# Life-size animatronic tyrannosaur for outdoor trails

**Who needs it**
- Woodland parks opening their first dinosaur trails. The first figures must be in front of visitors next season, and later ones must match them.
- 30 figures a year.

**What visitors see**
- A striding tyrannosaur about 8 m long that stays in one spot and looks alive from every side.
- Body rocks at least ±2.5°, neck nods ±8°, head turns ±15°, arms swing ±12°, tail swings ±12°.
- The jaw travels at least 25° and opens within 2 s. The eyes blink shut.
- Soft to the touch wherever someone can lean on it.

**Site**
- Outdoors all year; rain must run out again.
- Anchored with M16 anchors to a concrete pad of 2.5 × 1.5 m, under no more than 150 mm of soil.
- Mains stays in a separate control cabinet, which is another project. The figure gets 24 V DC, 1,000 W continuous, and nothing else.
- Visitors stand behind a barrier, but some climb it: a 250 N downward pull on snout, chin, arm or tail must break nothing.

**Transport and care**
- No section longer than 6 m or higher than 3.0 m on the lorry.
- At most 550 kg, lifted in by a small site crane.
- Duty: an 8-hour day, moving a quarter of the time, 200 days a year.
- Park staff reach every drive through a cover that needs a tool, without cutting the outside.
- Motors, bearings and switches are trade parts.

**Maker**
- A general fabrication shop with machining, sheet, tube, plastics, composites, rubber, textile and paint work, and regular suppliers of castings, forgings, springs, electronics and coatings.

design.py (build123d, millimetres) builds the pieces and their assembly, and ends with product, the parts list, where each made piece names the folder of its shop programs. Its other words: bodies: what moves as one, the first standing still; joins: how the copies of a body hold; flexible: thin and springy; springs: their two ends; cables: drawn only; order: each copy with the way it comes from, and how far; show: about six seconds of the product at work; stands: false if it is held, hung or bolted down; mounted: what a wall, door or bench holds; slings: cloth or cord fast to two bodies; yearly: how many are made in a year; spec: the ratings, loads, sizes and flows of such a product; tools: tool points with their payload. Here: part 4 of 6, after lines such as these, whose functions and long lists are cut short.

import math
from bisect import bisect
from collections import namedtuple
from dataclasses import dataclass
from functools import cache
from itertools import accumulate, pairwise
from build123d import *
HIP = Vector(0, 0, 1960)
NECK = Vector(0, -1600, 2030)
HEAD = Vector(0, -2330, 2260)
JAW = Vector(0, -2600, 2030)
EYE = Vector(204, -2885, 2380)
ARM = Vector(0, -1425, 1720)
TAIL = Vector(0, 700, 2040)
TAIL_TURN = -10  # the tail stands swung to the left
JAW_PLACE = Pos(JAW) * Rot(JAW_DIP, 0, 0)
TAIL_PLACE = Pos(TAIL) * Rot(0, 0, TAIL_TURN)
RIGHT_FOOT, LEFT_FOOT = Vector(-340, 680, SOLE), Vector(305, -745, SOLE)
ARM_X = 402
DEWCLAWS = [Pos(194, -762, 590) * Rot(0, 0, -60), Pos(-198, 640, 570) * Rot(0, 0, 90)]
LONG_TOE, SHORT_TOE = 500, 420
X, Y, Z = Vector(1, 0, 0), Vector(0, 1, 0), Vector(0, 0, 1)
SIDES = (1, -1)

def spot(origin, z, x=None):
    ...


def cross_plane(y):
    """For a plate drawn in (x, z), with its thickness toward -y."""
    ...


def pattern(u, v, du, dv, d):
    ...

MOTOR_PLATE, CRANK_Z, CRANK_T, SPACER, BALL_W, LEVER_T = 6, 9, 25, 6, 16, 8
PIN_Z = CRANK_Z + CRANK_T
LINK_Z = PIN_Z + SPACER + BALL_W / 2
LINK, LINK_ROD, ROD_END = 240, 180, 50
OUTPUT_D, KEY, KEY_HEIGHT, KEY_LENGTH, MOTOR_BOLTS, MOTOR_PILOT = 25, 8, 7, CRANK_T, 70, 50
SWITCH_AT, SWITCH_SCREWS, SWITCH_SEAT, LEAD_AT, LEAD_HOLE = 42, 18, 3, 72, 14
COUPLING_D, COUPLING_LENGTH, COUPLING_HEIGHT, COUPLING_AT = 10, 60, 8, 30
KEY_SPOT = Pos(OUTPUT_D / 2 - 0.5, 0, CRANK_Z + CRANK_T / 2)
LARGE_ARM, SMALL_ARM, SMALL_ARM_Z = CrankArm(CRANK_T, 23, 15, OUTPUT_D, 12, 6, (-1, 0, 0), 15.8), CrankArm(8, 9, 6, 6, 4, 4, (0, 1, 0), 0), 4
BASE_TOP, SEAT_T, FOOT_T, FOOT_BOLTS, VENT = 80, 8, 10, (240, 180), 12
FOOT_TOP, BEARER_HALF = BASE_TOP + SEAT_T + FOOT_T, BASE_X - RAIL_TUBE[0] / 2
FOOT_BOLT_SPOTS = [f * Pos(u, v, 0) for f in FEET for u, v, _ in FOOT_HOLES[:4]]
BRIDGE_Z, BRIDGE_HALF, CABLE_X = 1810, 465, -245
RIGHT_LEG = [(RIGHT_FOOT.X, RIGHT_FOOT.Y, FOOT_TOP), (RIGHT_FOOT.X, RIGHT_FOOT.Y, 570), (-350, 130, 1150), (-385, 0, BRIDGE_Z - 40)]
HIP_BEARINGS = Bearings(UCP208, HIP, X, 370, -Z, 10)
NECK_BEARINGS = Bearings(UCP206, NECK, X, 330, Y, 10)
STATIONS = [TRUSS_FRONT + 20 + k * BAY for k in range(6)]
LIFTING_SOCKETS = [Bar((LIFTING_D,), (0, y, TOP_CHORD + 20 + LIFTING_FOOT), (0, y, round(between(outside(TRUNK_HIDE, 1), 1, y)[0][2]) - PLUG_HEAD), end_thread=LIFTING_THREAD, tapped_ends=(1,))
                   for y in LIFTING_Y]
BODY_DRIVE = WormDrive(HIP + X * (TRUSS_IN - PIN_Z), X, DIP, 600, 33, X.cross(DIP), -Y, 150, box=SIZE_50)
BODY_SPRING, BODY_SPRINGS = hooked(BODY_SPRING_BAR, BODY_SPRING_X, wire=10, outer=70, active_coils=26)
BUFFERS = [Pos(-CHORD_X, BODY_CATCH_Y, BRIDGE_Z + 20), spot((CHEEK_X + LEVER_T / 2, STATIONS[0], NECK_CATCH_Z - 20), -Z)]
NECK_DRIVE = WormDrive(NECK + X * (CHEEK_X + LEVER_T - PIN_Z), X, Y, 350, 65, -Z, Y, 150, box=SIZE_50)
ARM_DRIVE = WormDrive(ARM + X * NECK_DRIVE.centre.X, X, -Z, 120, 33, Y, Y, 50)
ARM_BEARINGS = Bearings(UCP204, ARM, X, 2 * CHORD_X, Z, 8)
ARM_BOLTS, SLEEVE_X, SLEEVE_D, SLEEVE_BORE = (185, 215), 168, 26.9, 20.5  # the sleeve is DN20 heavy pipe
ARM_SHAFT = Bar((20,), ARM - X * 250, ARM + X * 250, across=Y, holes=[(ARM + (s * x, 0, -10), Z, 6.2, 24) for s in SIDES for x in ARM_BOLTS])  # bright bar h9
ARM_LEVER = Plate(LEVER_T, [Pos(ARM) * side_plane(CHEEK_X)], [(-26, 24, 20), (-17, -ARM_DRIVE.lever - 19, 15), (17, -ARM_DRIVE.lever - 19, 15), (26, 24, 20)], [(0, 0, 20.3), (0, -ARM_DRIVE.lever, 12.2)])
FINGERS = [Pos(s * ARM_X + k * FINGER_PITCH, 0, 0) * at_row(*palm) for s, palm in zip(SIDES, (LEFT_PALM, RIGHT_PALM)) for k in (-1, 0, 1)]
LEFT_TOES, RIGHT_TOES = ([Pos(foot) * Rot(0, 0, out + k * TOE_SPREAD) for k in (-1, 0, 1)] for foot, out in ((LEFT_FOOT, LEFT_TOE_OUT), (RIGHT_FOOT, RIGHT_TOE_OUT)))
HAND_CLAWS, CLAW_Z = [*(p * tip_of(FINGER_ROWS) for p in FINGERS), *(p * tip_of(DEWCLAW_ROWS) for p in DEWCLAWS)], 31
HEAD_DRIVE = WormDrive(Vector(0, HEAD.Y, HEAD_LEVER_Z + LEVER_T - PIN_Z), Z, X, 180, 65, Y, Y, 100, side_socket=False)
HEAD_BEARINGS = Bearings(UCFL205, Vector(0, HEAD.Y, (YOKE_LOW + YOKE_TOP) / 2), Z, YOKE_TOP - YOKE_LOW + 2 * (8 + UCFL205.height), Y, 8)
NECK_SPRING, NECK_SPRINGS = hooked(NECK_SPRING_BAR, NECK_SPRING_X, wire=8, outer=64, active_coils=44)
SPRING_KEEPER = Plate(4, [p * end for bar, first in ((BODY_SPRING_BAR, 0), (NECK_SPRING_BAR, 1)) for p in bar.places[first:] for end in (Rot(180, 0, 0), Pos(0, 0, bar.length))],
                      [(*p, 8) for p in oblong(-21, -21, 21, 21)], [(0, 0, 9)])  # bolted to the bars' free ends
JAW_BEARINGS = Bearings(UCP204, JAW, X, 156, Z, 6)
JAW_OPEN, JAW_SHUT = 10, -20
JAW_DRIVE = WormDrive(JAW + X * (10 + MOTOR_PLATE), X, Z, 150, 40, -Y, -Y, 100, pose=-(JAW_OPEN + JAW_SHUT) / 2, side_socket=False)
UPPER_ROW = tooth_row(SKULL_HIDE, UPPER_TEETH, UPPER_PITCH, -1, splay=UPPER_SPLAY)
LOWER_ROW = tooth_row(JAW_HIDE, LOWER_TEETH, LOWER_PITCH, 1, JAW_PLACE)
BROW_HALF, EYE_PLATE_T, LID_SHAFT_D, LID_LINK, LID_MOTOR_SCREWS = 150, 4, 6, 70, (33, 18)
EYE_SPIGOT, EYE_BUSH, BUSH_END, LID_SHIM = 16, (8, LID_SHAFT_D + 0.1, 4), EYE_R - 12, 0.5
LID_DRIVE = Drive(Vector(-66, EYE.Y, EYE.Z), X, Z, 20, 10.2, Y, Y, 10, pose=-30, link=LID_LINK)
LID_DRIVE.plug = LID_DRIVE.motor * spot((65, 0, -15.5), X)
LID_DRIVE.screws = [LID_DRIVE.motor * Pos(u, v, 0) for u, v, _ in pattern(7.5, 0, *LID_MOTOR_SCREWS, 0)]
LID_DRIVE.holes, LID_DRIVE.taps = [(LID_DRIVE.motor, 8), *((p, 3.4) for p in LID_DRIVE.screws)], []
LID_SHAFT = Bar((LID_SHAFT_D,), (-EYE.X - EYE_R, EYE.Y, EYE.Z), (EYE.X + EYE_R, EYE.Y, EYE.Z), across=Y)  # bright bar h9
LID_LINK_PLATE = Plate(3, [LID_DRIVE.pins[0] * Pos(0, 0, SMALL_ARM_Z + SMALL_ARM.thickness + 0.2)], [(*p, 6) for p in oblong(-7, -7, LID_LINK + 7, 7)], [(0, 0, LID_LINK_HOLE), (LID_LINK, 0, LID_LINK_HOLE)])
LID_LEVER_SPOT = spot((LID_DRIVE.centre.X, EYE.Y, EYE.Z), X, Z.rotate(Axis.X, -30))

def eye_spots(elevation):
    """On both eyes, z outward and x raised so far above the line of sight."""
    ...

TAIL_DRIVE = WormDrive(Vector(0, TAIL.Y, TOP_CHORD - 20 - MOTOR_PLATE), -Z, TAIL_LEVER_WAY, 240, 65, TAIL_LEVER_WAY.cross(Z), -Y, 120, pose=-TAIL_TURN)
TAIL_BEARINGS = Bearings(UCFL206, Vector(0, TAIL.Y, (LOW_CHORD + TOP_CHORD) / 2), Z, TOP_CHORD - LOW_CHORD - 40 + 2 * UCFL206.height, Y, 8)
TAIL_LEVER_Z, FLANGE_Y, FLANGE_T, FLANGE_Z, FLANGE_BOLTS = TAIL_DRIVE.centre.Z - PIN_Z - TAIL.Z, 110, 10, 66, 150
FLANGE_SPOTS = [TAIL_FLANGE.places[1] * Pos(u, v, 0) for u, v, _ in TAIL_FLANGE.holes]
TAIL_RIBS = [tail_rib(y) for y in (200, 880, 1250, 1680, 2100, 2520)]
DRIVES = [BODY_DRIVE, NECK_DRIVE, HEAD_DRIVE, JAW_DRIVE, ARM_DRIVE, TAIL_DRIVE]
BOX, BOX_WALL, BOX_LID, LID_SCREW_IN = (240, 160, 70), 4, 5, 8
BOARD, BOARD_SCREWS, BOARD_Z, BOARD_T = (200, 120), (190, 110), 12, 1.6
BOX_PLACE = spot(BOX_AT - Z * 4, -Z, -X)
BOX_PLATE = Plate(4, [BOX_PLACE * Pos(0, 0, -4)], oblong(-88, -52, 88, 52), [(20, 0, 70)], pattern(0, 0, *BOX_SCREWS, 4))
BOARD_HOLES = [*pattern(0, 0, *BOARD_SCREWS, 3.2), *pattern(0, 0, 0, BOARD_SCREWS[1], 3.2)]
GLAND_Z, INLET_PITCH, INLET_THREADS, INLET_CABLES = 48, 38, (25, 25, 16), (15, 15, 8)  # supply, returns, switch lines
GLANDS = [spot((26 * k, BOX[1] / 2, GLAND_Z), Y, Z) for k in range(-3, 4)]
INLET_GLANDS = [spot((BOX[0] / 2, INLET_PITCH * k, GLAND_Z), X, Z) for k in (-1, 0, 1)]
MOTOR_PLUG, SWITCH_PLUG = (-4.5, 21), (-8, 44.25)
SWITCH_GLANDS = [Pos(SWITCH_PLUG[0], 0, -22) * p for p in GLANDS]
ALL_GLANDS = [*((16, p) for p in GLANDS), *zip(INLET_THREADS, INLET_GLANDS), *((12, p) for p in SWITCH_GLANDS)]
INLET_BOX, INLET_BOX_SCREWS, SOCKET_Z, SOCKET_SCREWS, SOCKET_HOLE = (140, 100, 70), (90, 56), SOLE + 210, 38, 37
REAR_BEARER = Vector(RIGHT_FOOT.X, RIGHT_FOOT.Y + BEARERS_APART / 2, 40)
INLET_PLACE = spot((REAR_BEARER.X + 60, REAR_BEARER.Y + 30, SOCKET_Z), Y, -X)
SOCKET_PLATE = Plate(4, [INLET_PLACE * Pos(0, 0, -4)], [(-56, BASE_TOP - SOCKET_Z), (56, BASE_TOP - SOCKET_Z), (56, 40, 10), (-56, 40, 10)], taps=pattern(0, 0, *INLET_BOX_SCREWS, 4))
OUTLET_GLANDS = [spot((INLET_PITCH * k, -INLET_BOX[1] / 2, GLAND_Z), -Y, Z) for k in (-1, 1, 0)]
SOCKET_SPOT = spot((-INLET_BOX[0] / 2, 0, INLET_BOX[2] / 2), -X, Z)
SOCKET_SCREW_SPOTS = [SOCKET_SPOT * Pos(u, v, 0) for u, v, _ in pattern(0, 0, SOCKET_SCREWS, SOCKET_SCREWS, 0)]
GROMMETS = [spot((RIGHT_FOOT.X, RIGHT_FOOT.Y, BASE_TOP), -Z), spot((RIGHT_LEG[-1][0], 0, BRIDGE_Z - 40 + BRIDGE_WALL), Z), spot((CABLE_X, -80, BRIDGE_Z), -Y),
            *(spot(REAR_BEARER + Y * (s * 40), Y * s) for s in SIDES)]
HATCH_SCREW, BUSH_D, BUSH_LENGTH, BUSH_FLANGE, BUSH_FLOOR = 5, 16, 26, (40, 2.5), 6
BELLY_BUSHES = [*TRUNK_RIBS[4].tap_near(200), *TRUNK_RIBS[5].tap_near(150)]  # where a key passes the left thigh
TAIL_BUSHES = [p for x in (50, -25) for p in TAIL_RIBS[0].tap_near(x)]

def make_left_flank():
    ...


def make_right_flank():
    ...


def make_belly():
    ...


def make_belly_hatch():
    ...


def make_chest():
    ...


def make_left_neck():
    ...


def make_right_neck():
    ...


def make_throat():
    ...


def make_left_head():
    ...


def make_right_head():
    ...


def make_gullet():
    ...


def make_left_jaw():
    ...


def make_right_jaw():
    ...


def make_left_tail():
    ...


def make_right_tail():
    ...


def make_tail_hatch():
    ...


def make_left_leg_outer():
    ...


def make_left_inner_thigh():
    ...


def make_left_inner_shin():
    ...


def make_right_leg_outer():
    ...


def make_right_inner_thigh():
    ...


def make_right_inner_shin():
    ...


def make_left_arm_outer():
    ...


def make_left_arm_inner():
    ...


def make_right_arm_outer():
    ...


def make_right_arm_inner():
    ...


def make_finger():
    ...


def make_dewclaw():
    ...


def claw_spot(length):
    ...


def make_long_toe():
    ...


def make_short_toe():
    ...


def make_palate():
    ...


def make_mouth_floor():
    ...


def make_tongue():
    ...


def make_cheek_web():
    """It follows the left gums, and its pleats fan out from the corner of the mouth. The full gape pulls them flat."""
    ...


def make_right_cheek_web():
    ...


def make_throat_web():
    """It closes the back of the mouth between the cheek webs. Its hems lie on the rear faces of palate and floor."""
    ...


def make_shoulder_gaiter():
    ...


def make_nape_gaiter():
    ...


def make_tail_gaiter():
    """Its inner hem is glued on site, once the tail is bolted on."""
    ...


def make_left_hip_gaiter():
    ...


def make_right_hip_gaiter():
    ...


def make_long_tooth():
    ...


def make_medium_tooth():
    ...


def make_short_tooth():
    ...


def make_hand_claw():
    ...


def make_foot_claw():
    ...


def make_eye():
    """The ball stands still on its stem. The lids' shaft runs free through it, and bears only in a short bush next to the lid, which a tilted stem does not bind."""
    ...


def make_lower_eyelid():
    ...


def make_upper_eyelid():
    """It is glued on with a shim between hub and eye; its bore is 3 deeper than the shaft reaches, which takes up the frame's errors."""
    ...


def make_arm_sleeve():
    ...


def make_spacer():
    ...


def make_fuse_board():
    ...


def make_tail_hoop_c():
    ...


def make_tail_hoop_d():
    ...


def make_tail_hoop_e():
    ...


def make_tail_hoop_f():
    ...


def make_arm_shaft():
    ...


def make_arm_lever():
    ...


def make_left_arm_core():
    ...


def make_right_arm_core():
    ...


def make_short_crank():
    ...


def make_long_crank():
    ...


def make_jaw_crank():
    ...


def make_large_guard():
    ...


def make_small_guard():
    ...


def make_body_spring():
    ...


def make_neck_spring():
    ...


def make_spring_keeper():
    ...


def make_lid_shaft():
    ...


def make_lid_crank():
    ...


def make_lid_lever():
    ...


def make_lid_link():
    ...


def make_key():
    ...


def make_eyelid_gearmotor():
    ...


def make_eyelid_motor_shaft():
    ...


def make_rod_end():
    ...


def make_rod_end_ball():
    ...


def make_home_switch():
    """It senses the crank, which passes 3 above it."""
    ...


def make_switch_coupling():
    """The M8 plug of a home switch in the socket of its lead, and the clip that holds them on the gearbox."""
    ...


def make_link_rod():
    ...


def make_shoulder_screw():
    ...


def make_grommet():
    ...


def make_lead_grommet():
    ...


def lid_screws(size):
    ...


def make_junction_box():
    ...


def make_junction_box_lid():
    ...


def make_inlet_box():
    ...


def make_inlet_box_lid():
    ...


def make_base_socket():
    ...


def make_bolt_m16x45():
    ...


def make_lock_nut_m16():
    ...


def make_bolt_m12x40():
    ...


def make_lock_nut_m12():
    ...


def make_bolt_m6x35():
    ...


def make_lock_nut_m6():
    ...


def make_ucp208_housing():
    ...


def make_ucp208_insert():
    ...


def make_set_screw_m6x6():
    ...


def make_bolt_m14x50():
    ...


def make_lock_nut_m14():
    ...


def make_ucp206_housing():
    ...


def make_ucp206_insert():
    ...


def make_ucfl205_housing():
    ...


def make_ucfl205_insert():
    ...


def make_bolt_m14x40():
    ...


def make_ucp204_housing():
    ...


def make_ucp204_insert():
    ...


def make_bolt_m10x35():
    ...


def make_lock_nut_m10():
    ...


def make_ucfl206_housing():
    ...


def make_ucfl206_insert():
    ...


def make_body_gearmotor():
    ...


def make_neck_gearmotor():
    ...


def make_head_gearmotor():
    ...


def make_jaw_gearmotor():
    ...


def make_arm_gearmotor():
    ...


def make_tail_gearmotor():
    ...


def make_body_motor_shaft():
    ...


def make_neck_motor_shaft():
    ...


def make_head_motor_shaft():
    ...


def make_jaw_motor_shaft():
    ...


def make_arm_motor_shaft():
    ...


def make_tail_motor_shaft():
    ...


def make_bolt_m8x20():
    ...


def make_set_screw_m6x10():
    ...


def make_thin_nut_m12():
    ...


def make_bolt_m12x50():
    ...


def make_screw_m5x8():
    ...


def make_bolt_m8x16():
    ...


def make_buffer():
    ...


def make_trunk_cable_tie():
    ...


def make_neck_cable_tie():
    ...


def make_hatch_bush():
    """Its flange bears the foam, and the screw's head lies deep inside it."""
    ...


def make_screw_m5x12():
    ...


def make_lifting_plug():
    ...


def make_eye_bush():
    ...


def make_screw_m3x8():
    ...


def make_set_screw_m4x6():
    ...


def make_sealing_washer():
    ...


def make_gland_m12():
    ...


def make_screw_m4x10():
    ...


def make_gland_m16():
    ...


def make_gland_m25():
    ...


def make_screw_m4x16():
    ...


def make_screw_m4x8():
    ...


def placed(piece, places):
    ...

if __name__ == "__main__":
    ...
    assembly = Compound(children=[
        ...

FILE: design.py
        TAIL_RIBS[2].places[0] * make_tail_hoop_c(),  # Tail hoop C-1
        TAIL_RIBS[3].places[0] * make_tail_hoop_d(),  # Tail hoop D-1
        TAIL_RIBS[4].places[0] * make_tail_hoop_e(),  # Tail hoop E-1
        TAIL_RIBS[5].places[0] * make_tail_hoop_f(),  # Tail hoop F-1
        ARM_SHAFT.places[0] * make_arm_shaft(),  # Arm shaft-1
        ARM_LEVER.places[0] * make_arm_lever(),  # Arm lever-1
        spot(ARM + X * SLEEVE_X, X, Z) * make_arm_sleeve(),  # Arm sleeve-1
        Pos(ARM_X, 0, 0) * make_left_arm_core(),  # Left arm core-1
        spot(ARM - X * SLEEVE_X, -X, Z) * make_arm_sleeve(),  # Arm sleeve-2
        Pos(-ARM_X, 0, 0) * make_right_arm_core(),  # Right arm core-1
        *placed(make_bolt_m16x45(), [p * Pos(0, 0, FOOT_TOP) for p in FOOT_BOLT_SPOTS]),  # Bolt M16x45
        *placed(make_lock_nut_m16(), [p * Pos(0, 0, BASE_TOP) * Rot(180, 0, 0) for p in FOOT_BOLT_SPOTS]),  # Lock nut M16
        *placed(make_bolt_m12x40(), [p * Rot(180, 0, 0) for p in FLANGE_SPOTS]),  # Bolt M12x40
        *placed(make_lock_nut_m12(), [p * Pos(0, 0, 2 * FLANGE_T) for p in FLANGE_SPOTS]),  # Lock nut M12
        *placed(make_bolt_m6x35(), [Pos(ARM + (s * x, 0, -SLEEVE_D / 2)) * Rot(180, 0, 0) for s in SIDES for x in ARM_BOLTS]),  # Bolt M6x35
        *placed(make_lock_nut_m6(), [Pos(ARM + (s * x, 0, SLEEVE_D / 2)) for s in SIDES for x in ARM_BOLTS]),  # Lock nut M6
        *placed(make_ucp208_housing(), HIP_BEARINGS.places),  # UCP208 housing
        *placed(make_ucp208_insert(), HIP_BEARINGS.places),  # UCP208 insert
        *placed(make_set_screw_m6x6(), HIP_BEARINGS.set_screws),  # Set screw M6x6
        *placed(make_bolt_m14x50(), HIP_BEARINGS.bolts),  # Bolt M14x50
        *placed(make_lock_nut_m14(), HIP_BEARINGS.nuts),  # Lock nut M14
        *placed(make_ucp206_housing(), NECK_BEARINGS.places),  # UCP206 housing
        *placed(make_ucp206_insert(), NECK_BEARINGS.places),  # UCP206 insert
        *placed(make_set_screw_m6x6(), NECK_BEARINGS.set_screws),  # Set screw M6x6
        *placed(make_bolt_m14x50(), NECK_BEARINGS.bolts),  # Bolt M14x50
        *placed(make_lock_nut_m14(), NECK_BEARINGS.nuts),  # Lock nut M14
        *placed(make_ucfl205_housing(), HEAD_BEARINGS.places),  # UCFL205 housing
        *placed(make_ucfl205_insert(), HEAD_BEARINGS.places),  # UCFL205 insert
        *placed(make_set_screw_m6x6(), HEAD_BEARINGS.set_screws),  # Set screw M6x6
        *placed(make_bolt_m14x40(), HEAD_BEARINGS.bolts),  # Bolt M14x40
        *placed(make_lock_nut_m14(), HEAD_BEARINGS.nuts),  # Lock nut M14
        *placed(make_ucp204_housing(), JAW_BEARINGS.places),  # UCP204 housing
        *placed(make_ucp204_insert(), JAW_BEARINGS.places),  # UCP204 insert
        *placed(make_set_screw_m6x6(), JAW_BEARINGS.set_screws),  # Set screw M6x6
        *placed(make_bolt_m10x35(), JAW_BEARINGS.bolts),  # Bolt M10x35
        *placed(make_lock_nut_m10(), JAW_BEARINGS.nuts),  # Lock nut M10
        *placed(make_ucp204_housing(), ARM_BEARINGS.places),  # UCP204 housing
        *placed(make_ucp204_insert(), ARM_BEARINGS.places),  # UCP204 insert
        *placed(make_set_screw_m6x6(), ARM_BEARINGS.set_screws),  # Set screw M6x6
        *placed(make_bolt_m10x35(), ARM_BEARINGS.bolts),  # Bolt M10x35
        *placed(make_lock_nut_m10(), ARM_BEARINGS.nuts),  # Lock nut M10
        *placed(make_ucfl206_housing(), TAIL_BEARINGS.places),  # UCFL206 housing
        *placed(make_ucfl206_insert(), TAIL_BEARINGS.places),  # UCFL206 insert
        *placed(make_set_screw_m6x6(), TAIL_BEARINGS.set_screws),  # Set screw M6x6
        *placed(make_bolt_m14x40(), TAIL_BEARINGS.bolts),  # Bolt M14x40
        *placed(make_lock_nut_m14(), TAIL_BEARINGS.nuts),  # Lock nut M14
        BODY_DRIVE.motor * make_body_gearmotor(),  # Body gearmotor-1
        NECK_DRIVE.motor * make_neck_gearmotor(),  # Neck gearmotor-1
        HEAD_DRIVE.motor * make_head_gearmotor(),  # Head gearmotor-1
        JAW_DRIVE.motor * make_jaw_gearmotor(),  # Jaw gearmotor-1
        ARM_DRIVE.motor * make_arm_gearmotor(),  # Arm gearmotor-1
        TAIL_DRIVE.motor * make_tail_gearmotor(),  # Tail gearmotor-1
        BODY_DRIVE.output * make_body_motor_shaft(),  # Body motor shaft-1
        NECK_DRIVE.output * make_neck_motor_shaft(),  # Neck motor shaft-1
        HEAD_DRIVE.output * make_head_motor_shaft(),  # Head motor shaft-1
        JAW_DRIVE.output * make_jaw_motor_shaft(),  # Jaw motor shaft-1
        ARM_DRIVE.output * make_arm_motor_shaft(),  # Arm motor shaft-1
        TAIL_DRIVE.output * make_tail_motor_shaft(),  # Tail motor shaft-1
        *placed(make_bolt_m8x20(), [p for d in DRIVES for p in d.bolts]),  # Bolt M8x20
        *placed(make_home_switch(), [d.switch for d in DRIVES]),  # Home switch
        *placed(make_switch_coupling(), [d.coupling for d in DRIVES]),  # Switch coupling
        *placed(make_key(), [d.output * KEY_SPOT for d in DRIVES]),  # Key
        BODY_DRIVE.output * Pos(0, 0, CRANK_Z) * make_short_crank(),  # Short crank-1
        ARM_DRIVE.output * Pos(0, 0, CRANK_Z) * make_short_crank(),  # Short crank-2
        NECK_DRIVE.output * Pos(0, 0, CRANK_Z) * make_long_crank(),  # Long crank-1
        HEAD_DRIVE.output * Pos(0, 0, CRANK_Z) * make_long_crank(),  # Long crank-2
        TAIL_DRIVE.output * Pos(0, 0, CRANK_Z) * make_long_crank(),  # Long crank-3
        JAW_DRIVE.output * Pos(0, 0, CRANK_Z) * make_jaw_crank(),  # Jaw crank-1
        *placed(make_set_screw_m6x10(), [d.output * spot((-OUTPUT_D / 2 - 9.99, 0, CRANK_Z + CRANK_T / 2), -X) for d in DRIVES]),  # Set screw M6x10
        *placed(make_spacer(), [p * Pos(0, 0, PIN_Z) for d in DRIVES for p in d.pins]),  # Spacer
        *placed(make_link_rod(), [d.pins[0] * spot(((LINK + LINK_ROD) / 2, 0, LINK_Z), X) for d in DRIVES]),  # Link rod
        *placed(make_thin_nut_m12(), [p * spot((ROD_END, 0, LINK_Z), X, Y) for d in DRIVES for p in d.pins]),  # Thin nut M12
        *placed(make_rod_end(), [p * Pos(0, 0, LINK_Z) for d in DRIVES for p in d.pins]),  # Rod end
        *placed(make_rod_end_ball(), [p * Pos(0, 0, LINK_Z) for d in DRIVES for p in d.pins]),  # Rod end ball
        *placed(make_bolt_m12x40(), [d.pins[0] * Pos(0, 0, LINK_Z + BALL_W / 2) for d in DRIVES]),  # Bolt M12x40
        *placed(make_bolt_m12x50(), [d.pins[1] * Pos(0, 0, LINK_Z + BALL_W / 2) for d in DRIVES]),  # Bolt M12x50
        *placed(make_lock_nut_m12(), [d.pins[1] * Pos(0, 0, PIN_Z - LEVER_T) * Rot(180, 0, 0) for d in DRIVES]),  # Lock nut M12
        *placed(make_large_guard(), [d.guard for d in (NECK_DRIVE, HEAD_DRIVE, TAIL_DRIVE)]),  # Large guard
        *placed(make_small_guard(), [d.guard for d in (BODY_DRIVE, JAW_DRIVE, ARM_DRIVE)]),  # Small guard
        *placed(make_screw_m5x8(), [p for d in DRIVES for p in d.guard_screws]),  # Screw M5x8
        *placed(make_body_spring(), BODY_SPRINGS),  # Body spring
        *placed(make_neck_spring(), NECK_SPRINGS),  # Neck spring
        *placed(make_spring_keeper(), SPRING_KEEPER.places),  # Spring keeper
        *placed(make_bolt_m8x16(), [p * Pos(0, 0, SPRING_KEEPER.thickness) for p in SPRING_KEEPER.places]),  # Bolt M8x16
        *placed(make_buffer(), BUFFERS),  # Buffer
        *placed(make_grommet(), GROMMETS),  # Grommet
        *placed(make_lead_grommet(), [d.motor * Pos(0, -LEAD_AT, 0) for d in (BODY_DRIVE, NECK_DRIVE, TAIL_DRIVE)]),  # Lead grommet
        *placed(make_trunk_cable_tie(), [cross_plane(y - 28) for y in STATIONS[1:3]]),  # Trunk cable tie
        cross_plane(-1985) * make_neck_cable_tie(),  # Neck cable tie-1
        *placed(make_hatch_bush(), BELLY_BUSHES + TAIL_BUSHES),  # Hatch bush
        *placed(make_screw_m5x12(), [p * Pos(0, 0, BUSH_FLOOR) for p in BELLY_BUSHES + TAIL_BUSHES]),  # Screw M5x12
        *placed(make_lifting_plug(), [bar.places[0] * Pos(0, 0, bar.length) for bar in LIFTING_SOCKETS]),  # Lifting plug
        *placed(make_eye(), eye_spots(0)),  # Eye
        *placed(make_eye_bush(), [p * Pos(0, 0, BUSH_END - EYE_BUSH[2]) for p in eye_spots(0)]),  # Eye bush
        *placed(make_lower_eyelid(), eye_spots(-115)),  # Lower eyelid
        *placed(make_upper_eyelid(), eye_spots(120)),  # Upper eyelid
        LID_SHAFT.places[0] * make_lid_shaft(),  # Lid shaft-1
        LID_DRIVE.motor * make_eyelid_gearmotor(),  # Eyelid gearmotor-1
        LID_DRIVE.output * make_eyelid_motor_shaft(),  # Eyelid motor shaft-1
        *placed(make_screw_m3x8(), LID_DRIVE.screws),  # Screw M3x8
        LID_DRIVE.output * Pos(0, 0, SMALL_ARM_Z) * make_lid_crank(),  # Lid crank-1
        LID_LEVER_SPOT * Pos(0, 0, SMALL_ARM_Z) * make_lid_lever(),  # Lid lever-1
        *placed(make_set_screw_m4x6(), [p * spot((0, y, SMALL_ARM_Z + 4), Y) for p, y in ((LID_DRIVE.output, 8.5), (LID_LEVER_SPOT, 9))]),  # Set screw M4x6
        LID_LINK_PLATE.places[0] * make_lid_link(),  # Lid link-1
        *placed(make_shoulder_screw(), [p * Pos(0, 0, SMALL_ARM_Z + SMALL_ARM.thickness) for p in LID_DRIVE.pins]),  # Shoulder screw
        BOX_PLACE * make_junction_box(),  # Junction box-1
        *placed(make_sealing_washer(), [BOX_PLACE * Pos(u, v, BOX_WALL) for u, v, _ in BOX_PLATE.taps]),  # Sealing washer
        *placed(make_gland_m12(), [BOX_PLACE * p for p in SWITCH_GLANDS]),  # Gland M12
        *placed(make_screw_m4x10(), [BOX_PLACE * Pos(u, v, BOX_WALL + 2) for u, v, _ in BOX_PLATE.taps]),  # Screw M4x10
        BOX_PLACE * Pos(0, 0, BOARD_Z) * make_fuse_board(),  # Fuse board-1
        *placed(make_screw_m3x8(), [BOX_PLACE * Pos(u, v, BOARD_Z + BOARD_T) for u, v, _ in BOARD_HOLES]),  # Screw M3x8
        *placed(make_screw_m3x8(), [p for d in DRIVES for p in d.switch_screws]),  # Screw M3x8
        *placed(make_gland_m16(), [*(BOX_PLACE * p for p in GLANDS + INLET_GLANDS[2:]), INLET_PLACE * OUTLET_GLANDS[2]]),  # Gland M16
        *placed(make_gland_m25(), [box * p for box, glands in ((BOX_PLACE, INLET_GLANDS), (INLET_PLACE, OUTLET_GLANDS)) for p in glands[:2]]),  # Gland M25
        BOX_PLACE * Pos(0, 0, BOX[2]) * make_junction_box_lid(),  # Junction box lid-1
        INLET_PLACE * make_inlet_box(),  # Inlet box-1

        *placed(make_sealing_washer(), [INLET_PLACE * Pos(u, v, BOX_WALL) for u, v, _ in SOCKET_PLATE.taps]),  # Sealing washer
        *placed(make_screw_m4x10(), [INLET_PLACE * Pos(u, v, BOX_WALL + 2) for u, v, _ in SOCKET_PLATE.taps]),  # Screw M4x10
        INLET_PLACE * Pos(0, 0, INLET_BOX[2]) * make_inlet_box_lid(),  # Inlet box lid-1
        *placed(make_screw_m4x16(), [box * p * Pos(0, 0, BOX_LID) for box, size in ((BOX_PLACE, BOX), (INLET_PLACE, INLET_BOX)) for p in lid_screws(size)]),  # Screw M4x16
        INLET_PLACE * SOCKET_SPOT * make_base_socket(),  # Base socket-1
        *placed(make_screw_m4x8(), [INLET_PLACE * p * Pos(0, 0, 4) for p in SOCKET_SCREW_SPOTS]),  # Screw M4x8
        make_left_flank(),  # Left flank-1
        make_right_flank(),  # Right flank-1
        make_left_neck(),  # Left neck-1
        make_right_neck(),  # Right neck-1
        make_left_head(),  # Left head-1
        make_right_head(),  # Right head-1
        JAW_PLACE * make_left_jaw(),  # Left jaw-1
        JAW_PLACE * make_right_jaw(),  # Right jaw-1
        TAIL_PLACE * make_left_tail(),  # Left tail-1
        TAIL_PLACE * make_right_tail(),  # Right tail-1
        TAIL_PLACE * make_tail_hatch(),  # Tail hatch-1
        make_belly(),  # Belly-1
        make_belly_hatch(),  # Belly hatch-1
        make_chest(),  # Chest-1
        make_throat(),  # Throat-1
        make_gullet(),  # Gullet-1
        make_left_leg_outer(),  # Left leg outer-1
        make_left_inner_thigh(),  # Left inner thigh-1
        make_left_inner_shin(),  # Left inner shin-1
        Pos(ARM_X, 0, 0) * make_left_arm_outer(),  # Left arm outer-1
        Pos(ARM_X, 0, 0) * make_left_arm_inner(),  # Left arm inner-1
        make_right_leg_outer(),  # Right leg outer-1
        make_right_inner_thigh(),  # Right inner thigh-1
        make_right_inner_shin(),  # Right inner shin-1
        Pos(-ARM_X, 0, 0) * make_right_arm_outer(),  # Right arm outer-1
        Pos(-ARM_X, 0, 0) * make_right_arm_inner(),  # Right arm inner-1
        *placed(make_finger(), FINGERS),  # Finger
        *placed(make_dewclaw(), DEWCLAWS),  # Dewclaw
        *placed(make_long_toe(), LEFT_TOES),  # Long toe
        *placed(make_short_toe(), RIGHT_TOES),  # Short toe
        make_palate(),  # Palate-1
        JAW_PLACE * make_mouth_floor(),  # Mouth floor-1
        JAW_PLACE * make_tongue(),  # Tongue-1
        make_cheek_web(),  # Cheek web-1
        make_right_cheek_web(),  # Right cheek web-1
        make_throat_web(),  # Throat web-1
        make_shoulder_gaiter(),  # Shoulder gaiter-1
        make_nape_gaiter(),  # Nape gaiter-1
        make_tail_gaiter(),  # Tail gaiter-1
        make_left_hip_gaiter(),  # Left hip gaiter-1
        make_right_hip_gaiter(),  # Right hip gaiter-1
        *placed(make_long_tooth(), [p for size, p in UPPER_ROW if size == "L"]),  # Long tooth
        *placed(make_medium_tooth(), [p for size, p in UPPER_ROW if size == "M"]),  # Medium tooth
        *placed(make_medium_tooth(), [p for size, p in LOWER_ROW if size == "M"]),  # Medium tooth
        *placed(make_short_tooth(), [p for size, p in UPPER_ROW if size == "S"]),  # Short tooth
        *placed(make_short_tooth(), [p for size, p in LOWER_ROW if size == "S"]),  # Short tooth
        *placed(make_hand_claw(), HAND_CLAWS),  # Hand claw
        *placed(make_foot_claw(), [p * claw_spot(length) for toes, length in ((LEFT_TOES, LONG_TOE), (RIGHT_TOES, SHORT_TOE)) for p in toes]),  # Foot claw
    ])

# ---------------------------------------------------------------- product
S235, S355, ALLOY = "mild steel S235", "structural steel S355", "alloy steel 42CrMo4"
GREY, OCHRE, OLIVE, GUM_RED, TONGUE_RED = "#4a4240 rubber", "#9c7f35 rubber", "#6e6340 rubber", "#4f211d rubber", "#963a30 rubber"
IVORY, HORN, LID_COLOUR, BUSH_COLOUR, PLUG_COLOUR = "#e2cc96 plastic", "#b39862 plastic", "#3a3331 plastic", "#9c7f35 plastic", "#4a4240 plastic"
SKIN, WEB_BROWN = "rubber CR", "#8f5a36 rubber"
VOLTS, MOTOR_RPM = 24, 1800
FUSES = {"arm": 7.5, "neck": 20, "head": 15, "jaw": 15, "eyelid": 2, "tail": 15, "body": 20}  # amperes, in the order of the glands
# drive, body that carries it, body that it moves, joint, its place and axis, range, worm ratio, efficiency, grams
AXES = {
    "body": (BODY_DRIVE, "base", "trunk", "body pitch", HIP, X, (-3, 3), 300, 0.45, 6400),
    "neck": (NECK_DRIVE, "trunk", "neck", "neck pitch", NECK, X, (-10, 10), 225, 0.5, 6400),
    "head": (HEAD_DRIVE, "neck", "head", "head yaw", HEAD, Z, (-20, 20), 180, 0.5, 4200),
    "jaw": (JAW_DRIVE, "head", "jaw", "jaw", JAW, X, (JAW_SHUT, JAW_OPEN), 90, 0.5, 4200),
    "eyelid": (LID_DRIVE, "head", "eyelids", "eyelids", Vector(0, EYE.Y, EYE.Z), X, (0, 60), 30, 0.4, 200),
    "arm": (ARM_DRIVE, "trunk", "arms", "arms", ARM, X, (-15, 15), 120, 0.5, 3400),
    "tail": (TAIL_DRIVE, "trunk", "tail", "tail yaw", TAIL, Z, (-15 - TAIL_TURN, 15 - TAIL_TURN), 180, 0.5, 4800),
}


def copies(piece, first, last):
    return [f"{piece}-{k}" for k in range(first, last + 1)]


def made(folder, material, finish):
    return {"folder": folder, "material": material, "finish": finish}


def steel(folder, grade=S235):
    return made(folder, grade, "#2b2622 paint")


def plated(folder, grade=S235):
    return made(folder, grade, "zinc steel")


def tapped(d, start, end, male=False, pitch=None):
    return {"male": male, "d": d, "pitch": pitch or {3: 0.5, 4: 0.7, 6: 1, 8: 1.25, 12: 1.75}[d], "from": list(start), "to": list(end)}


def bearing_part(name, unit, grams, insert=False):
    part = {"bought": f"{'flange' if unit.flanged else 'pillow block'} ball bearing {name}, sealed", "grams": grams}
    if insert:
        hole = [(0, d / 2, unit.outward - 4.5) for d in (unit.ring, unit.bore)]
        return part | {"finish": "steel", "material": "bearing steel 100Cr6", "threads": [tapped(6, *hole)]}
    return part | {"finish": "#2f5d46 paint", "material": "cast iron"}


def motor_part(axis, output=False):
    drive, *_, ratio, _, grams = AXES[axis]
    extra = " and park switch" if drive is LID_DRIVE else f", size {drive.box.centres}" + ", with a slip clutch in its wheel" * bool(drive.box.clutch)
    part = {"bought": f"brushed DC motor {VOLTS} V {drive.watts} W with self-locking worm gearbox {ratio}:1{extra}"}
    turning = 16 if drive is LID_DRIVE else 780
    if output:
        return part | {"finish": "steel", "material": "steel C45", "grams": turning}
    if drive is LID_DRIVE:
        holes = [tapped(3, (u, v, -3), (u, v, -11)) for u, v, _ in pattern(7.5, 0, *LID_MOTOR_SCREWS, 0)]
    else:
        holes = [tapped(8, (u, v, -MOTOR_PLATE), (u, v, -MOTOR_PLATE - 18)) for u, v, _ in pattern(0, 0, MOTOR_BOLTS, MOTOR_BOLTS, 0)]
    return part | {"finish": "#3d6296 paint", "material": "aluminium A380", "grams": grams - turning, "threads": holes}


def box_threads(size, glands):
    return [*(tapped(4, p.position, p.position - Z * 14) for p in lid_screws(size)), *(tapped(d, p.position, (p * Pos(0, 0, -BOX_WALL)).position, pitch=1.5) for d, p in glands)]


BOX_THREADS = [*box_threads(BOX, ALL_GLANDS), *(tapped(3, (u, v, BOARD_Z), (u, v, BOARD_Z - 8)) for u, v, _ in BOARD_HOLES)]
INLET_BOX_THREADS = [*box_threads(INLET_BOX, zip(INLET_THREADS, OUTLET_GLANDS)), *(tapped(4, p.position, (p * Pos(0, 0, -BOX_WALL)).position) for p in SOCKET_SCREW_SPOTS)]


def linkages():
    """Joints, loops and drives: each axis is the rocker of a four-bar. Torque and speed are those at half stroke, where the crank has least advantage."""
    joints, loops, drives = [], [], []
    for name, (drive, on, moves, joint, at, axis, travel, ratio, efficiency, _) in AXES.items():
        lift = drive.axis * (SMALL_ARM_Z + SMALL_ARM.thickness + 1.7 if drive is LID_DRIVE else LINK_Z)
        turning, advantage = MOTOR_RPM / ratio * math.pi / 30, drive.lever / drive.crank
        torque = round(drive.watts * efficiency / turning * advantage, 1)
        joints += [
            {"name": joint, "type": "hinge", "on": on, "moves": moves, "at": at, "axis": axis, "range": travel},
            {"name": f"{name} crank", "type": "hinge", "on": on, "moves": f"{name} crank", "at": drive.centre, "axis": axis},
            {"name": f"{name} link", "type": "hinge", "on": f"{name} crank", "moves": f"{name} link", "at": drive.crank_pin + lift, "axis": axis},
        ]
        loops.append({"between": [f"{name} link", moves], "at": drive.pin + lift, "axis": axis})
        drives.append({"joint": joint, "by": [f"{name.title()} gearmotor-1", f"{name.title()} motor shaft-1"],
                       "rated": torque, "peak": 2 * torque, "speed": round(math.degrees(turning) / advantage, 1)})
    return {"joints": joints, "loops": loops, "drives": drives}


def stroke_end(bowed):
    return {joint: low + 0.1 if bowed == (name in ("head", "jaw")) else high - 0.1
            for name, (_, _, _, joint, _, _, (low, high), *_) in AXES.items() if name != "eyelid"}


def cable(d, *corners):
    """A cable through (body, point) corners, each of them rounded."""
    corners = [(body, Vector(p)) for body, p in corners]
    through = []
    for k, ((first, a), (second, b)) in enumerate(pairwise(corners)):
        way, ends = (b - a).normalized(), (k > 0, k < len(corners) - 2)
        bend = min(5 * d, 3 * max(INLET_CABLES), ((b - a).length - 2) / max(sum(ends), 1))
        through += [[first, a + way * (bend * ends[0]), way], [second, b - way * (bend * ends[1]), way]]
    return {"d": d, "finish": "black rubber", "through": through}


def to_plug(gland_spot, plug, beyond):
    """From a plug on the board up to the height of the glands, and out through one of them."""
    within = (gland_spot.position - Vector(*plug, gland_spot.position.Z)).length / 3
    points = [(*plug, BOARD_Z + BOARD_T + 2), (*plug, gland_spot.position.Z), *((gland_spot * Pos(0, 0, z)).position for z in (-within, beyond))]
    return [("base", (BOX_PLACE * Pos(p)).position) for p in points]


def inlet_cable(k, plug, across, aside):
    """From the board through the hip bridge, down the right leg and through the rear bearer to the base socket. across and aside give its place in the bundle."""
    outlet, shin = INLET_PLACE * OUTLET_GLANDS[k], Vector(across, aside, 0)
    way = [Vector(CABLE_X + aside, -500, 1740 + across), *(Vector(CABLE_X + aside, y, BRIDGE_Z + across) for y in (-220, aside)), Vector(-388 + across, aside - 10, BRIDGE_Z + 15 + across),
           Vector(RIGHT_LEG[2]) + shin, Vector(RIGHT_LEG[1]) + shin, Vector(RIGHT_FOOT.X, RIGHT_FOOT.Y, REAR_BEARER.Z + aside) + shin,
           Vector(REAR_BEARER.X + across, outlet.position.Y + 15, REAR_BEARER.Z + aside), *((outlet * Pos(0, 0, z)).position for z in (90, -INLET_BOX[1] / 2)),
           (INLET_PLACE * SOCKET_SPOT * Pos(0, 0, -24)).position]
    return cable(INLET_CABLES[k], *to_plug(INLET_GLANDS[k], plug, 130 - 20 * k), *(("base", p) for p in way))


def drive_cables(axis, *corners):
    """A motor's cable, and beside it the lead to the coupling of its home switch. The switch's own short lead goes through the motor plate, out of the crank's way."""
    drive, on = AXES[axis][:2]
    k = list(FUSES).index(axis)
    below = lambda plug: (GLANDS[k].position.X + plug[0], plug[1])
    beside = lambda x: [(body, Vector(p) + X * x) for body, p in corners]
    at = lambda place, *points: [(on, (place * Pos(p)).position) for p in points]
    power, lead = cable(7, *to_plug(GLANDS[k], below(MOTOR_PLUG), 65), *beside(-1.5), (on, drive.plug.position)), [*to_plug(SWITCH_GLANDS[k], below(SWITCH_PLUG), 45), *beside(3.5)]
    if drive is LID_DRIVE:
        return [power, cable(3, *lead, *at(drive.plug, (0, 6, 0)))]
    return [power, cable(3, *lead, *at(drive.coupling, (0, 0, -COUPLING_LENGTH - 25), (0, 0, -COUPLING_LENGTH))),
            cable(3, *at(drive.motor, (0, -SWITCH_AT - 8, SWITCH_SEAT), (0, -LEAD_AT, SWITCH_SEAT), (0, -LEAD_AT, -COUPLING_AT / 2 - 2)), *at(drive.coupling, (0, 0, 0)))]


def safety_wire(spring, place, first, second):
    """A slack steel rope through a spring's coils, made fast round both of its bars."""
    length = spring["fitted_length"]
    return cable(3, *((body, (place * Pos(x, 0, z)).position) for body, x, z in ((first, 12, 15), (first, -18, length / 3), (second, 18, 2 * length / 3), (second, -12, length - 15)))) | {"finish": "stainless steel"}


def before_plug(drive, gap, rise=0):
    return (drive.plug * Pos(0, 0, gap)).position + Z * rise


def to_truss(x):
    """Back from the box and up, in a bow that rolls as the body pitches, then forward through the truss's ties."""
    return [("base", (x, -635, 1750)), ("base", (x, -550, 1850)), ("trunk", (x, -640, 1927))]


def to_neck(x):
    """Along the truss, and in a bow over the neck's axis."""
    return [*to_truss(x), ("trunk", (x, -1380, 1927)), ("trunk", (x, -1560, 2130)), ("neck", (x, -1700, 2090))]


def to_skull(x):
    return [("neck", (x, -1880, 2240)), ("neck", (x, -2200, 2240)), ("neck", (x - 25, -2340, 2340)), ("head", (x, -2480, 2285))]


BALANCERS = [("Body spring", BODY_SPRING, BODY_SPRINGS, "base", "trunk"), ("Neck spring", NECK_SPRING, NECK_SPRINGS, "trunk", "neck")]
TIED = {"Trunk cable tie-1": ["Chord-2"], "Trunk cable tie-2": ["Chord-2"], "Neck cable tie-1": ["Neck beam-1"]}
def put(way, travel, *names):
    return {"put": list(names), "from": list(way), "travel": travel}


BODIES = {
    "base": ["Base rail-1", "Base rail-2", *copies("Base bearer", 1, 4), "Base end-1", *copies("Rail cap", 1, 4), *copies("Anchor lug", 1, 6),
        "Foot seat-1", "Foot seat-2", "Socket plate-1", "Hip bridge-1", "Left femur-1", "Right femur-1", "Left shin-1", "Right shin-1", "Left ankle-1", "Right ankle-1",
        "Foot plate-1", "Foot plate-2", *copies("Gusset", 1, 8), "Pedestal-1", "Pedestal-2", "Hip seat-1", "Hip seat-2", "Front outrigger-1", "Rear outrigger-1",
        "Rear outrigger-2", "Body motor rib-1", "Body motor rib-2", "Box arm-1", "Leg hoop E-1", "Leg hoop F-1", "Thigh stay-1", "Thigh stay-2", "Thigh bow A-1", "Thigh bow B-1",
        "Thigh bow C-1", "Thigh bow D-1", "Inlet box-1", "Inlet box lid-1", *copies("Gland M25", 1, 4),
        "Body motor plate-1", "Box plate-1", "Body catch-1", "Body spring bar-1", "Leg hoop A-1", "Leg hoop B-1", "Leg hoop C-1", "Leg hoop D-1",
        *copies("Bolt M16x45", 1, 8), *copies("Lock nut M16", 1, 8), "UCP208 housing-1", "UCP208 housing-2", *copies("Bolt M14x50", 1, 4), *copies("Lock nut M14", 1, 4),
        "Body gearmotor-1", *copies("Bolt M8x20", 1, 4), "Home switch-1", "Switch coupling-1", "Lead grommet-1", "Screw M3x8-11", "Screw M3x8-12", "Small guard-1", "Screw M5x8-1", "Screw M5x8-2",
        "Body spring-1", "Body spring-2", "Spring keeper-1", "Spring keeper-2", "Bolt M8x16-1", "Bolt M8x16-2", "Buffer-1", *copies("Grommet", 1, 5), "Junction box-1",
        *copies("Sealing washer", 1, 8), *copies("Gland M12", 1, 7), *copies("Screw M4x10", 1, 8), "Fuse board-1", *copies("Screw M3x8", 5, 10),
        *copies("Gland M16", 1, 9), "Junction box lid-1", *copies("Screw M4x16", 1, 8), "Base socket-1", *copies("Screw M4x8", 1, 4), "Left leg outer-1",
        "Left inner thigh-1", "Left inner shin-1", "Right leg outer-1", "Right inner thigh-1", "Right inner shin-1", *copies("Long toe", 1, 3),
        *copies("Short toe", 1, 3), *copies("Foot claw", 1, 6), "Dewclaw-1", "Dewclaw-2", "Hand claw-7", "Hand claw-8"],
    "trunk": [*copies("Chord", 1, 4), *copies("Truss tie", 1, 10), *copies("Truss post", 1, 10), *copies("Truss brace", 1, 10), "Hip cheek-1", "Hip cheek-2",
        "Hip shaft-1", "Neck pad-1", "Neck pad-2", "Lifting lug-1", "Lifting lug-2", "Body lug-1", "Chest motor plate-1", "Arm hanger-1", "Arm hanger-2", "Arm pad-1",
        "Arm pad-2", "Spring lug-1", "Spring lug-2", "Tail motor plate-1", "Tail yoke-1", "Tail yoke-2", "Spring post-1", "Spring post-2", "Neck catch-1",
        "Body spring bar-2", "Neck spring bar-1", "Trunk rib A-1", "Trunk rib A-2", "Trunk rib B-1", "Trunk rib B-2", "Trunk rib C-1", "Trunk rib C-2", "Trunk rib D-1",
        "Trunk rib D-2", "Trunk rib E-1", "Trunk rib E-2", "Trunk rib F-1", "Trunk rib F-2", "Trunk rib G-1", "Trunk rib G-2", "UCP208 insert-1", "UCP208 insert-2",
        "Set screw M6x6-1", "Set screw M6x6-2", "UCP206 housing-1", "UCP206 housing-2", *copies("Bolt M14x50", 5, 8), *copies("Lock nut M14", 5, 8), "UCP204 housing-3",
        "UCP204 housing-4", *copies("Bolt M10x35", 5, 8), *copies("Lock nut M10", 5, 8), "UCFL206 housing-1", "UCFL206 housing-2", *copies("Bolt M14x40", 5, 8),
        *copies("Lock nut M14", 13, 16), "Neck gearmotor-1", "Arm gearmotor-1", "Tail gearmotor-1", *copies("Bolt M8x20", 5, 8), *copies("Bolt M8x20", 17, 24),
        "Home switch-2", "Home switch-5", "Home switch-6", "Switch coupling-2", "Switch coupling-5", "Switch coupling-6", "Lead grommet-2", "Lead grommet-3",
        "Screw M3x8-13", "Screw M3x8-14", *copies("Screw M3x8", 19, 22), "Spacer-2", "Rod end ball-2",
        "Bolt M12x50-1", "Lock nut M12-5", "Large guard-1", "Large guard-3", "Small guard-3", "Screw M5x8-3", "Screw M5x8-4", *copies("Screw M5x8", 9, 12),
        "Neck spring-1", "Neck spring-2", "Spring keeper-3", "Spring keeper-4", "Bolt M8x16-3", "Bolt M8x16-4", "Buffer-2", "Trunk cable tie-1", "Trunk cable tie-2",
        "Front lifting socket-1", "Rear lifting socket-1", "Lifting plug-1", "Lifting plug-2", "Chest gusset-1", "Chest gusset-2", *copies("Short strut", 1, 12),
        *copies("Long strut", 1, 4), *copies("Hatch bush", 1, 4), *copies("Screw M5x12", 1, 4), "Left hip gaiter-1", "Right hip gaiter-1", "Tail gaiter-1",
        "Left flank-1", "Right flank-1", "Belly-1", "Belly hatch-1", "Chest-1"],
    "neck": ["Shoulder gaiter-1", "Neck post-1", "Neck beam-1", "Neck stay-1", "Head post-1", "Neck lever-1", "Neck cheek-1", "Neck shaft-1", "Neck spring bar-2", "Head yoke-1",
        "Head yoke-2", "Head motor plate-1", "Neck rib A-1", "Neck rib A-2", "Neck rib B-1", "Neck rib B-2", "Neck rib C-1", "Neck rib C-2", "UCP206 insert-1",
        "UCP206 insert-2", "Set screw M6x6-3", "Set screw M6x6-4", "UCFL205 housing-1", "UCFL205 housing-2", *copies("Bolt M14x40", 1, 4),
        *copies("Lock nut M14", 9, 12), "Head gearmotor-1", *copies("Bolt M8x20", 9, 12), "Home switch-3", "Switch coupling-3", "Screw M3x8-15", "Screw M3x8-16", "Spacer-4",
        "Rod end ball-4", "Bolt M12x50-2", "Lock nut M12-6", "Large guard-2", "Screw M5x8-5", "Screw M5x8-6", "Spring keeper-5", "Spring keeper-6", "Bolt M8x16-5",
        "Bolt M8x16-6", "Neck strut A-1", "Neck strut B-1", "Neck strut C-1", "Neck cable tie-1", "Left neck-1", "Right neck-1", "Throat-1"],
    "head": ["Skull post-1", "Head lever-1", "Head lug-1", "Head shaft-1", "Jaw seat-1", "Skull cross-1", "Left skull rail-1", "Right skull rail-1", "Nose cross-1",
        "Skull ridge-1", "Nose ridge-1", "Nose post-1", "Jaw motor plate-1", "Brow bar-1", "Eye plate-1", "Eye plate-2", "Lid motor plate-1", "Skull rib A-1",
        "Skull rib A-2", "Skull rib B-1", "Skull rib B-2", "Skull rib C-1", "Skull rib C-2", "Gullet rib-1", "UCFL205 insert-1", "UCFL205 insert-2", "Set screw M6x6-5",
        "Set screw M6x6-6", "UCP204 housing-1", "UCP204 housing-2", *copies("Bolt M10x35", 1, 4), *copies("Lock nut M10", 1, 4), "Jaw gearmotor-1",
        *copies("Bolt M8x20", 13, 16), "Home switch-4", "Switch coupling-4", "Screw M3x8-17", "Screw M3x8-18", "Spacer-6", "Rod end ball-6", "Bolt M12x50-3", "Lock nut M12-7",
        "Small guard-2", "Screw M5x8-7", "Screw M5x8-8", "Eye-1", "Eye-2", "Eye bush-1", "Eye bush-2", "Lower eyelid-1", "Lower eyelid-2", "Eyelid gearmotor-1",
        *copies("Screw M3x8", 1, 4), "Left head-1", "Right head-1", "Gullet-1", "Palate-1", "Cheek web-1", "Right cheek web-1", "Throat web-1", *copies("Long tooth", 1, 10),
        *copies("Medium tooth", 1, 12), *copies("Short tooth", 1, 10), "Nape gaiter-1"],
    "jaw": ["Chin bar-1", "Jaw rail-1", "Jaw rail-2", "Jaw lever-1", "Jaw cheek-1", "Jaw shaft-1", "Jaw rib A-1", "Jaw rib A-2", "Jaw rib B-1", "Jaw rib B-2",
        "UCP204 insert-1", "UCP204 insert-2", "Set screw M6x6-7", "Set screw M6x6-8", "Spacer-8", "Rod end ball-8", "Bolt M12x50-4", "Lock nut M12-8", "Left jaw-1",
        "Right jaw-1", "Mouth floor-1", "Tongue-1", *copies("Medium tooth", 13, 34), *copies("Short tooth", 11, 18)],
    "tail": ["Tail shaft-1", "Tail lever-1", "Tail lug-1", "Tail flange-1", "Tail flange-2", "Tail spine A-1", "Tail splice A-1", "Tail spine B-1", "Tail splice B-1",
        "Tail spine C-1", "Tail splice C-1", "Tail spine D-1", "Tail hoop A-1", "Tail hoop B-1", "Tail hoop C-1", "Tail hoop D-1", "Tail hoop E-1", "Tail hoop F-1",
        *copies("Bolt M12x40", 1, 4), *copies("Lock nut M12", 1, 4), "UCFL206 insert-1", "UCFL206 insert-2", "Set screw M6x6-11", "Set screw M6x6-12", "Spacer-12",
        "Rod end ball-12", "Bolt M12x50-6", "Lock nut M12-10", "Left tail-1", "Right tail-1", "Tail hatch-1", "Hatch bush-5", "Hatch bush-6",
        "Screw M5x12-5", "Screw M5x12-6"],
    "arms": ["Arm shaft-1", "Arm lever-1", "Arm sleeve-1", "Left arm core-1", "Arm sleeve-2", "Right arm core-1", *copies("Bolt M6x35", 1, 4),
        *copies("Lock nut M6", 1, 4), "UCP204 insert-3", "UCP204 insert-4", "Set screw M6x6-9", "Set screw M6x6-10", "Spacer-10", "Rod end ball-10", "Bolt M12x50-5",
        "Lock nut M12-9", "Left arm outer-1", "Left arm inner-1", "Right arm outer-1", "Right arm inner-1", *copies("Finger", 1, 6), *copies("Hand claw", 1, 6)],
    "body crank": ["Body motor shaft-1", "Key-1", "Short crank-1", "Set screw M6x10-1", "Spacer-1", "Rod end ball-1", "Bolt M12x40-5"],
    "neck crank": ["Neck motor shaft-1", "Key-2", "Long crank-1", "Set screw M6x10-2", "Spacer-3", "Rod end ball-3", "Bolt M12x40-6"],
    "head crank": ["Head motor shaft-1", "Key-3", "Long crank-2", "Set screw M6x10-3", "Spacer-5", "Rod end ball-5", "Bolt M12x40-7"],
    "jaw crank": ["Jaw motor shaft-1", "Key-4", "Jaw crank-1", "Set screw M6x10-4", "Spacer-7", "Rod end ball-7", "Bolt M12x40-8"],
    "arm crank": ["Arm motor shaft-1", "Key-5", "Short crank-2", "Set screw M6x10-5", "Spacer-9", "Rod end ball-9", "Bolt M12x40-9"],
    "tail crank": ["Tail motor shaft-1", "Key-6", "Long crank-3", "Set screw M6x10-6", "Spacer-11", "Rod end ball-11", "Bolt M12x40-10"],
    "body link": ["Link rod-1", "Thin nut M12-1", "Thin nut M12-2", "Rod end-1", "Rod end-2"],
    "neck link": ["Link rod-2", "Thin nut M12-3", "Thin nut M12-4", "Rod end-3", "Rod end-4"],
    "head link": ["Link rod-3", "Thin nut M12-5", "Thin nut M12-6", "Rod end-5", "Rod end-6"],
    "jaw link": ["Link rod-4", "Thin nut M12-7", "Thin nut M12-8", "Rod end-7", "Rod end-8"],
    "arm link": ["Link rod-5", "Thin nut M12-9", "Thin nut M12-10", "Rod end-9", "Rod end-10"],
    "tail link": ["Link rod-6", "Thin nut M12-11", "Thin nut M12-12", "Rod end-11", "Rod end-12"],
    "eyelids": ["Upper eyelid-1", "Upper eyelid-2", "Lid shaft-1", "Lid lever-1", "Set screw M4x6-2", "Shoulder screw-2"],
    "eyelid crank": ["Eyelid motor shaft-1", "Lid crank-1", "Set screw M4x6-1", "Shoulder screw-1"],
    "eyelid link": ["Lid link-1"],
}
WELDS = {  # MIG fillet and butt welds
    "Base rail-1": [*copies("Base bearer", 1, 4), "Base end-1", "Rail cap-1", "Rail cap-2", *copies("Anchor lug", 1, 3)],
    "Base rail-2": [*copies("Base bearer", 1, 4), "Base end-1", "Rail cap-3", "Rail cap-4", *copies("Anchor lug", 4, 6)],
    "Base bearer-1": ["Foot seat-1"],
    "Base bearer-2": ["Foot seat-1"],
    "Base bearer-3": ["Foot seat-2", "Socket plate-1"],
    "Base bearer-4": ["Foot seat-2"],
    "Hip bridge-1": ["Left femur-1", "Right femur-1", "Pedestal-1", "Pedestal-2", "Front outrigger-1", "Rear outrigger-1", "Rear outrigger-2", "Thigh stay-1", "Thigh stay-2"],
    "Thigh stay-1": ["Thigh bow A-1", "Thigh bow B-1"],
    "Thigh stay-2": ["Thigh bow C-1", "Thigh bow D-1"],
    "Left femur-1": ["Left shin-1", "Leg hoop B-1", "Leg hoop E-1"],
    "Right femur-1": ["Right shin-1", "Leg hoop D-1", "Leg hoop F-1"],
    "Left shin-1": ["Left ankle-1", "Leg hoop A-1"],
    "Right shin-1": ["Right ankle-1", "Leg hoop C-1"],
    "Left ankle-1": ["Foot plate-1", *copies("Gusset", 1, 4)],
    "Right ankle-1": ["Foot plate-2", *copies("Gusset", 5, 8)],
    "Foot plate-1": [*copies("Gusset", 1, 4)],
    "Foot plate-2": [*copies("Gusset", 5, 8)],
    "Pedestal-1": ["Hip seat-1"],
    "Pedestal-2": ["Hip seat-2"],
    "Front outrigger-1": ["Body motor plate-1", "Body motor rib-1", "Body motor rib-2", "Box arm-1", "Body catch-1"],
    "Body motor plate-1": ["Body motor rib-1", "Body motor rib-2"],
    "Box arm-1": ["Box plate-1"],
    "Body spring bar-1": ["Rear outrigger-1", "Rear outrigger-2"],
    "Chord-1": [*copies("Truss tie", 1, 5), "Truss post-1", "Truss post-3", "Truss post-5", "Truss post-7", "Truss post-9", "Truss brace-1", "Truss brace-3",
        "Truss brace-5", "Truss brace-7", "Truss brace-9", "Hip cheek-1", "Body lug-1", "Arm hanger-1", "Spring post-1", "Trunk rib A-1", "Trunk rib B-1",
        "Trunk rib C-1", "Trunk rib D-1", "Trunk rib E-1", "Trunk rib F-1", "Trunk rib G-1"],
    "Chord-2": [*copies("Truss tie", 1, 5), "Truss post-2", "Truss post-4", "Truss post-6", "Truss post-8", "Truss post-10", "Truss brace-2", "Truss brace-4",
        "Truss brace-6", "Truss brace-8", "Truss brace-10", "Hip cheek-2", "Arm hanger-2", "Spring post-2", "Trunk rib A-2", "Trunk rib B-2", "Trunk rib C-2",
        "Trunk rib D-2", "Trunk rib E-2", "Trunk rib F-2", "Trunk rib G-2"],
    "Chord-3": [*copies("Truss tie", 6, 10), "Truss post-1", "Truss post-3", "Truss post-5", "Truss post-7", "Truss post-9", "Truss brace-1", "Truss brace-3",
        "Truss brace-5", "Truss brace-7", "Truss brace-9", "Spring lug-1", "Tail motor plate-1", "Trunk rib A-1", "Trunk rib B-1", "Trunk rib C-1", "Trunk rib D-1",
        "Trunk rib E-1", "Trunk rib F-1", "Trunk rib G-1"],
    "Chord-4": [*copies("Truss tie", 6, 10), "Truss post-2", "Truss post-4", "Truss post-6", "Truss post-8", "Truss post-10", "Truss brace-2", "Truss brace-4",
        "Truss brace-6", "Truss brace-8", "Truss brace-10", "Spring lug-2", "Tail motor plate-1", "Trunk rib A-2", "Trunk rib B-2", "Trunk rib C-2", "Trunk rib D-2",
        "Trunk rib E-2", "Trunk rib F-2", "Trunk rib G-2"],
    "Truss tie-1": ["Truss post-1", "Truss post-2", "Chest motor plate-1"],
    "Truss tie-6": ["Truss post-1", "Truss post-2"],
    "Truss tie-2": ["Truss post-3", "Truss post-4", "Chest motor plate-1"],
    "Chest gusset-1": ["Chest motor plate-1", "Chord-2"],
    "Chest gusset-2": ["Chest motor plate-1", "Truss tie-2"],
    "Truss tie-7": ["Truss post-3", "Truss post-4"],
    "Truss tie-3": ["Truss post-5", "Truss post-6"],
    "Truss tie-8": ["Truss post-5", "Truss post-6", "Lifting lug-1"],
    "Truss tie-4": ["Truss post-9", "Truss post-10"],
    "Truss tie-9": ["Truss post-9", "Truss post-10", "Lifting lug-2"],
    "Lifting lug-1": ["Front lifting socket-1"],
    "Lifting lug-2": ["Rear lifting socket-1"],
    **{f"Short strut-{2 * k + side}": [f"Trunk rib {rib}-{side}", f"Chord-{side + 2 * (k < 4)}"] for k, rib in enumerate("DEFGDG") for side in (1, 2)},
    **{f"Long strut-{2 * k + side}": [f"Trunk rib {rib}-{side}", f"Chord-{side}"] for k, rib in enumerate("EF") for side in (1, 2)},
    **{f"Neck strut {rib}-1": ["Neck beam-1", f"Neck rib {rib}-1", f"Neck rib {rib}-2"] for rib in "ABC"},
    "Truss post-9": ["Hip cheek-1"],
    "Truss post-10": ["Hip cheek-2"],
    "Hip cheek-1": ["Hip shaft-1"],
    "Hip cheek-2": ["Hip shaft-1"],
    "Truss post-1": ["Neck pad-1", "Neck catch-1"],
    "Truss post-2": ["Neck pad-2"],
    "Arm hanger-1": ["Arm pad-1"],
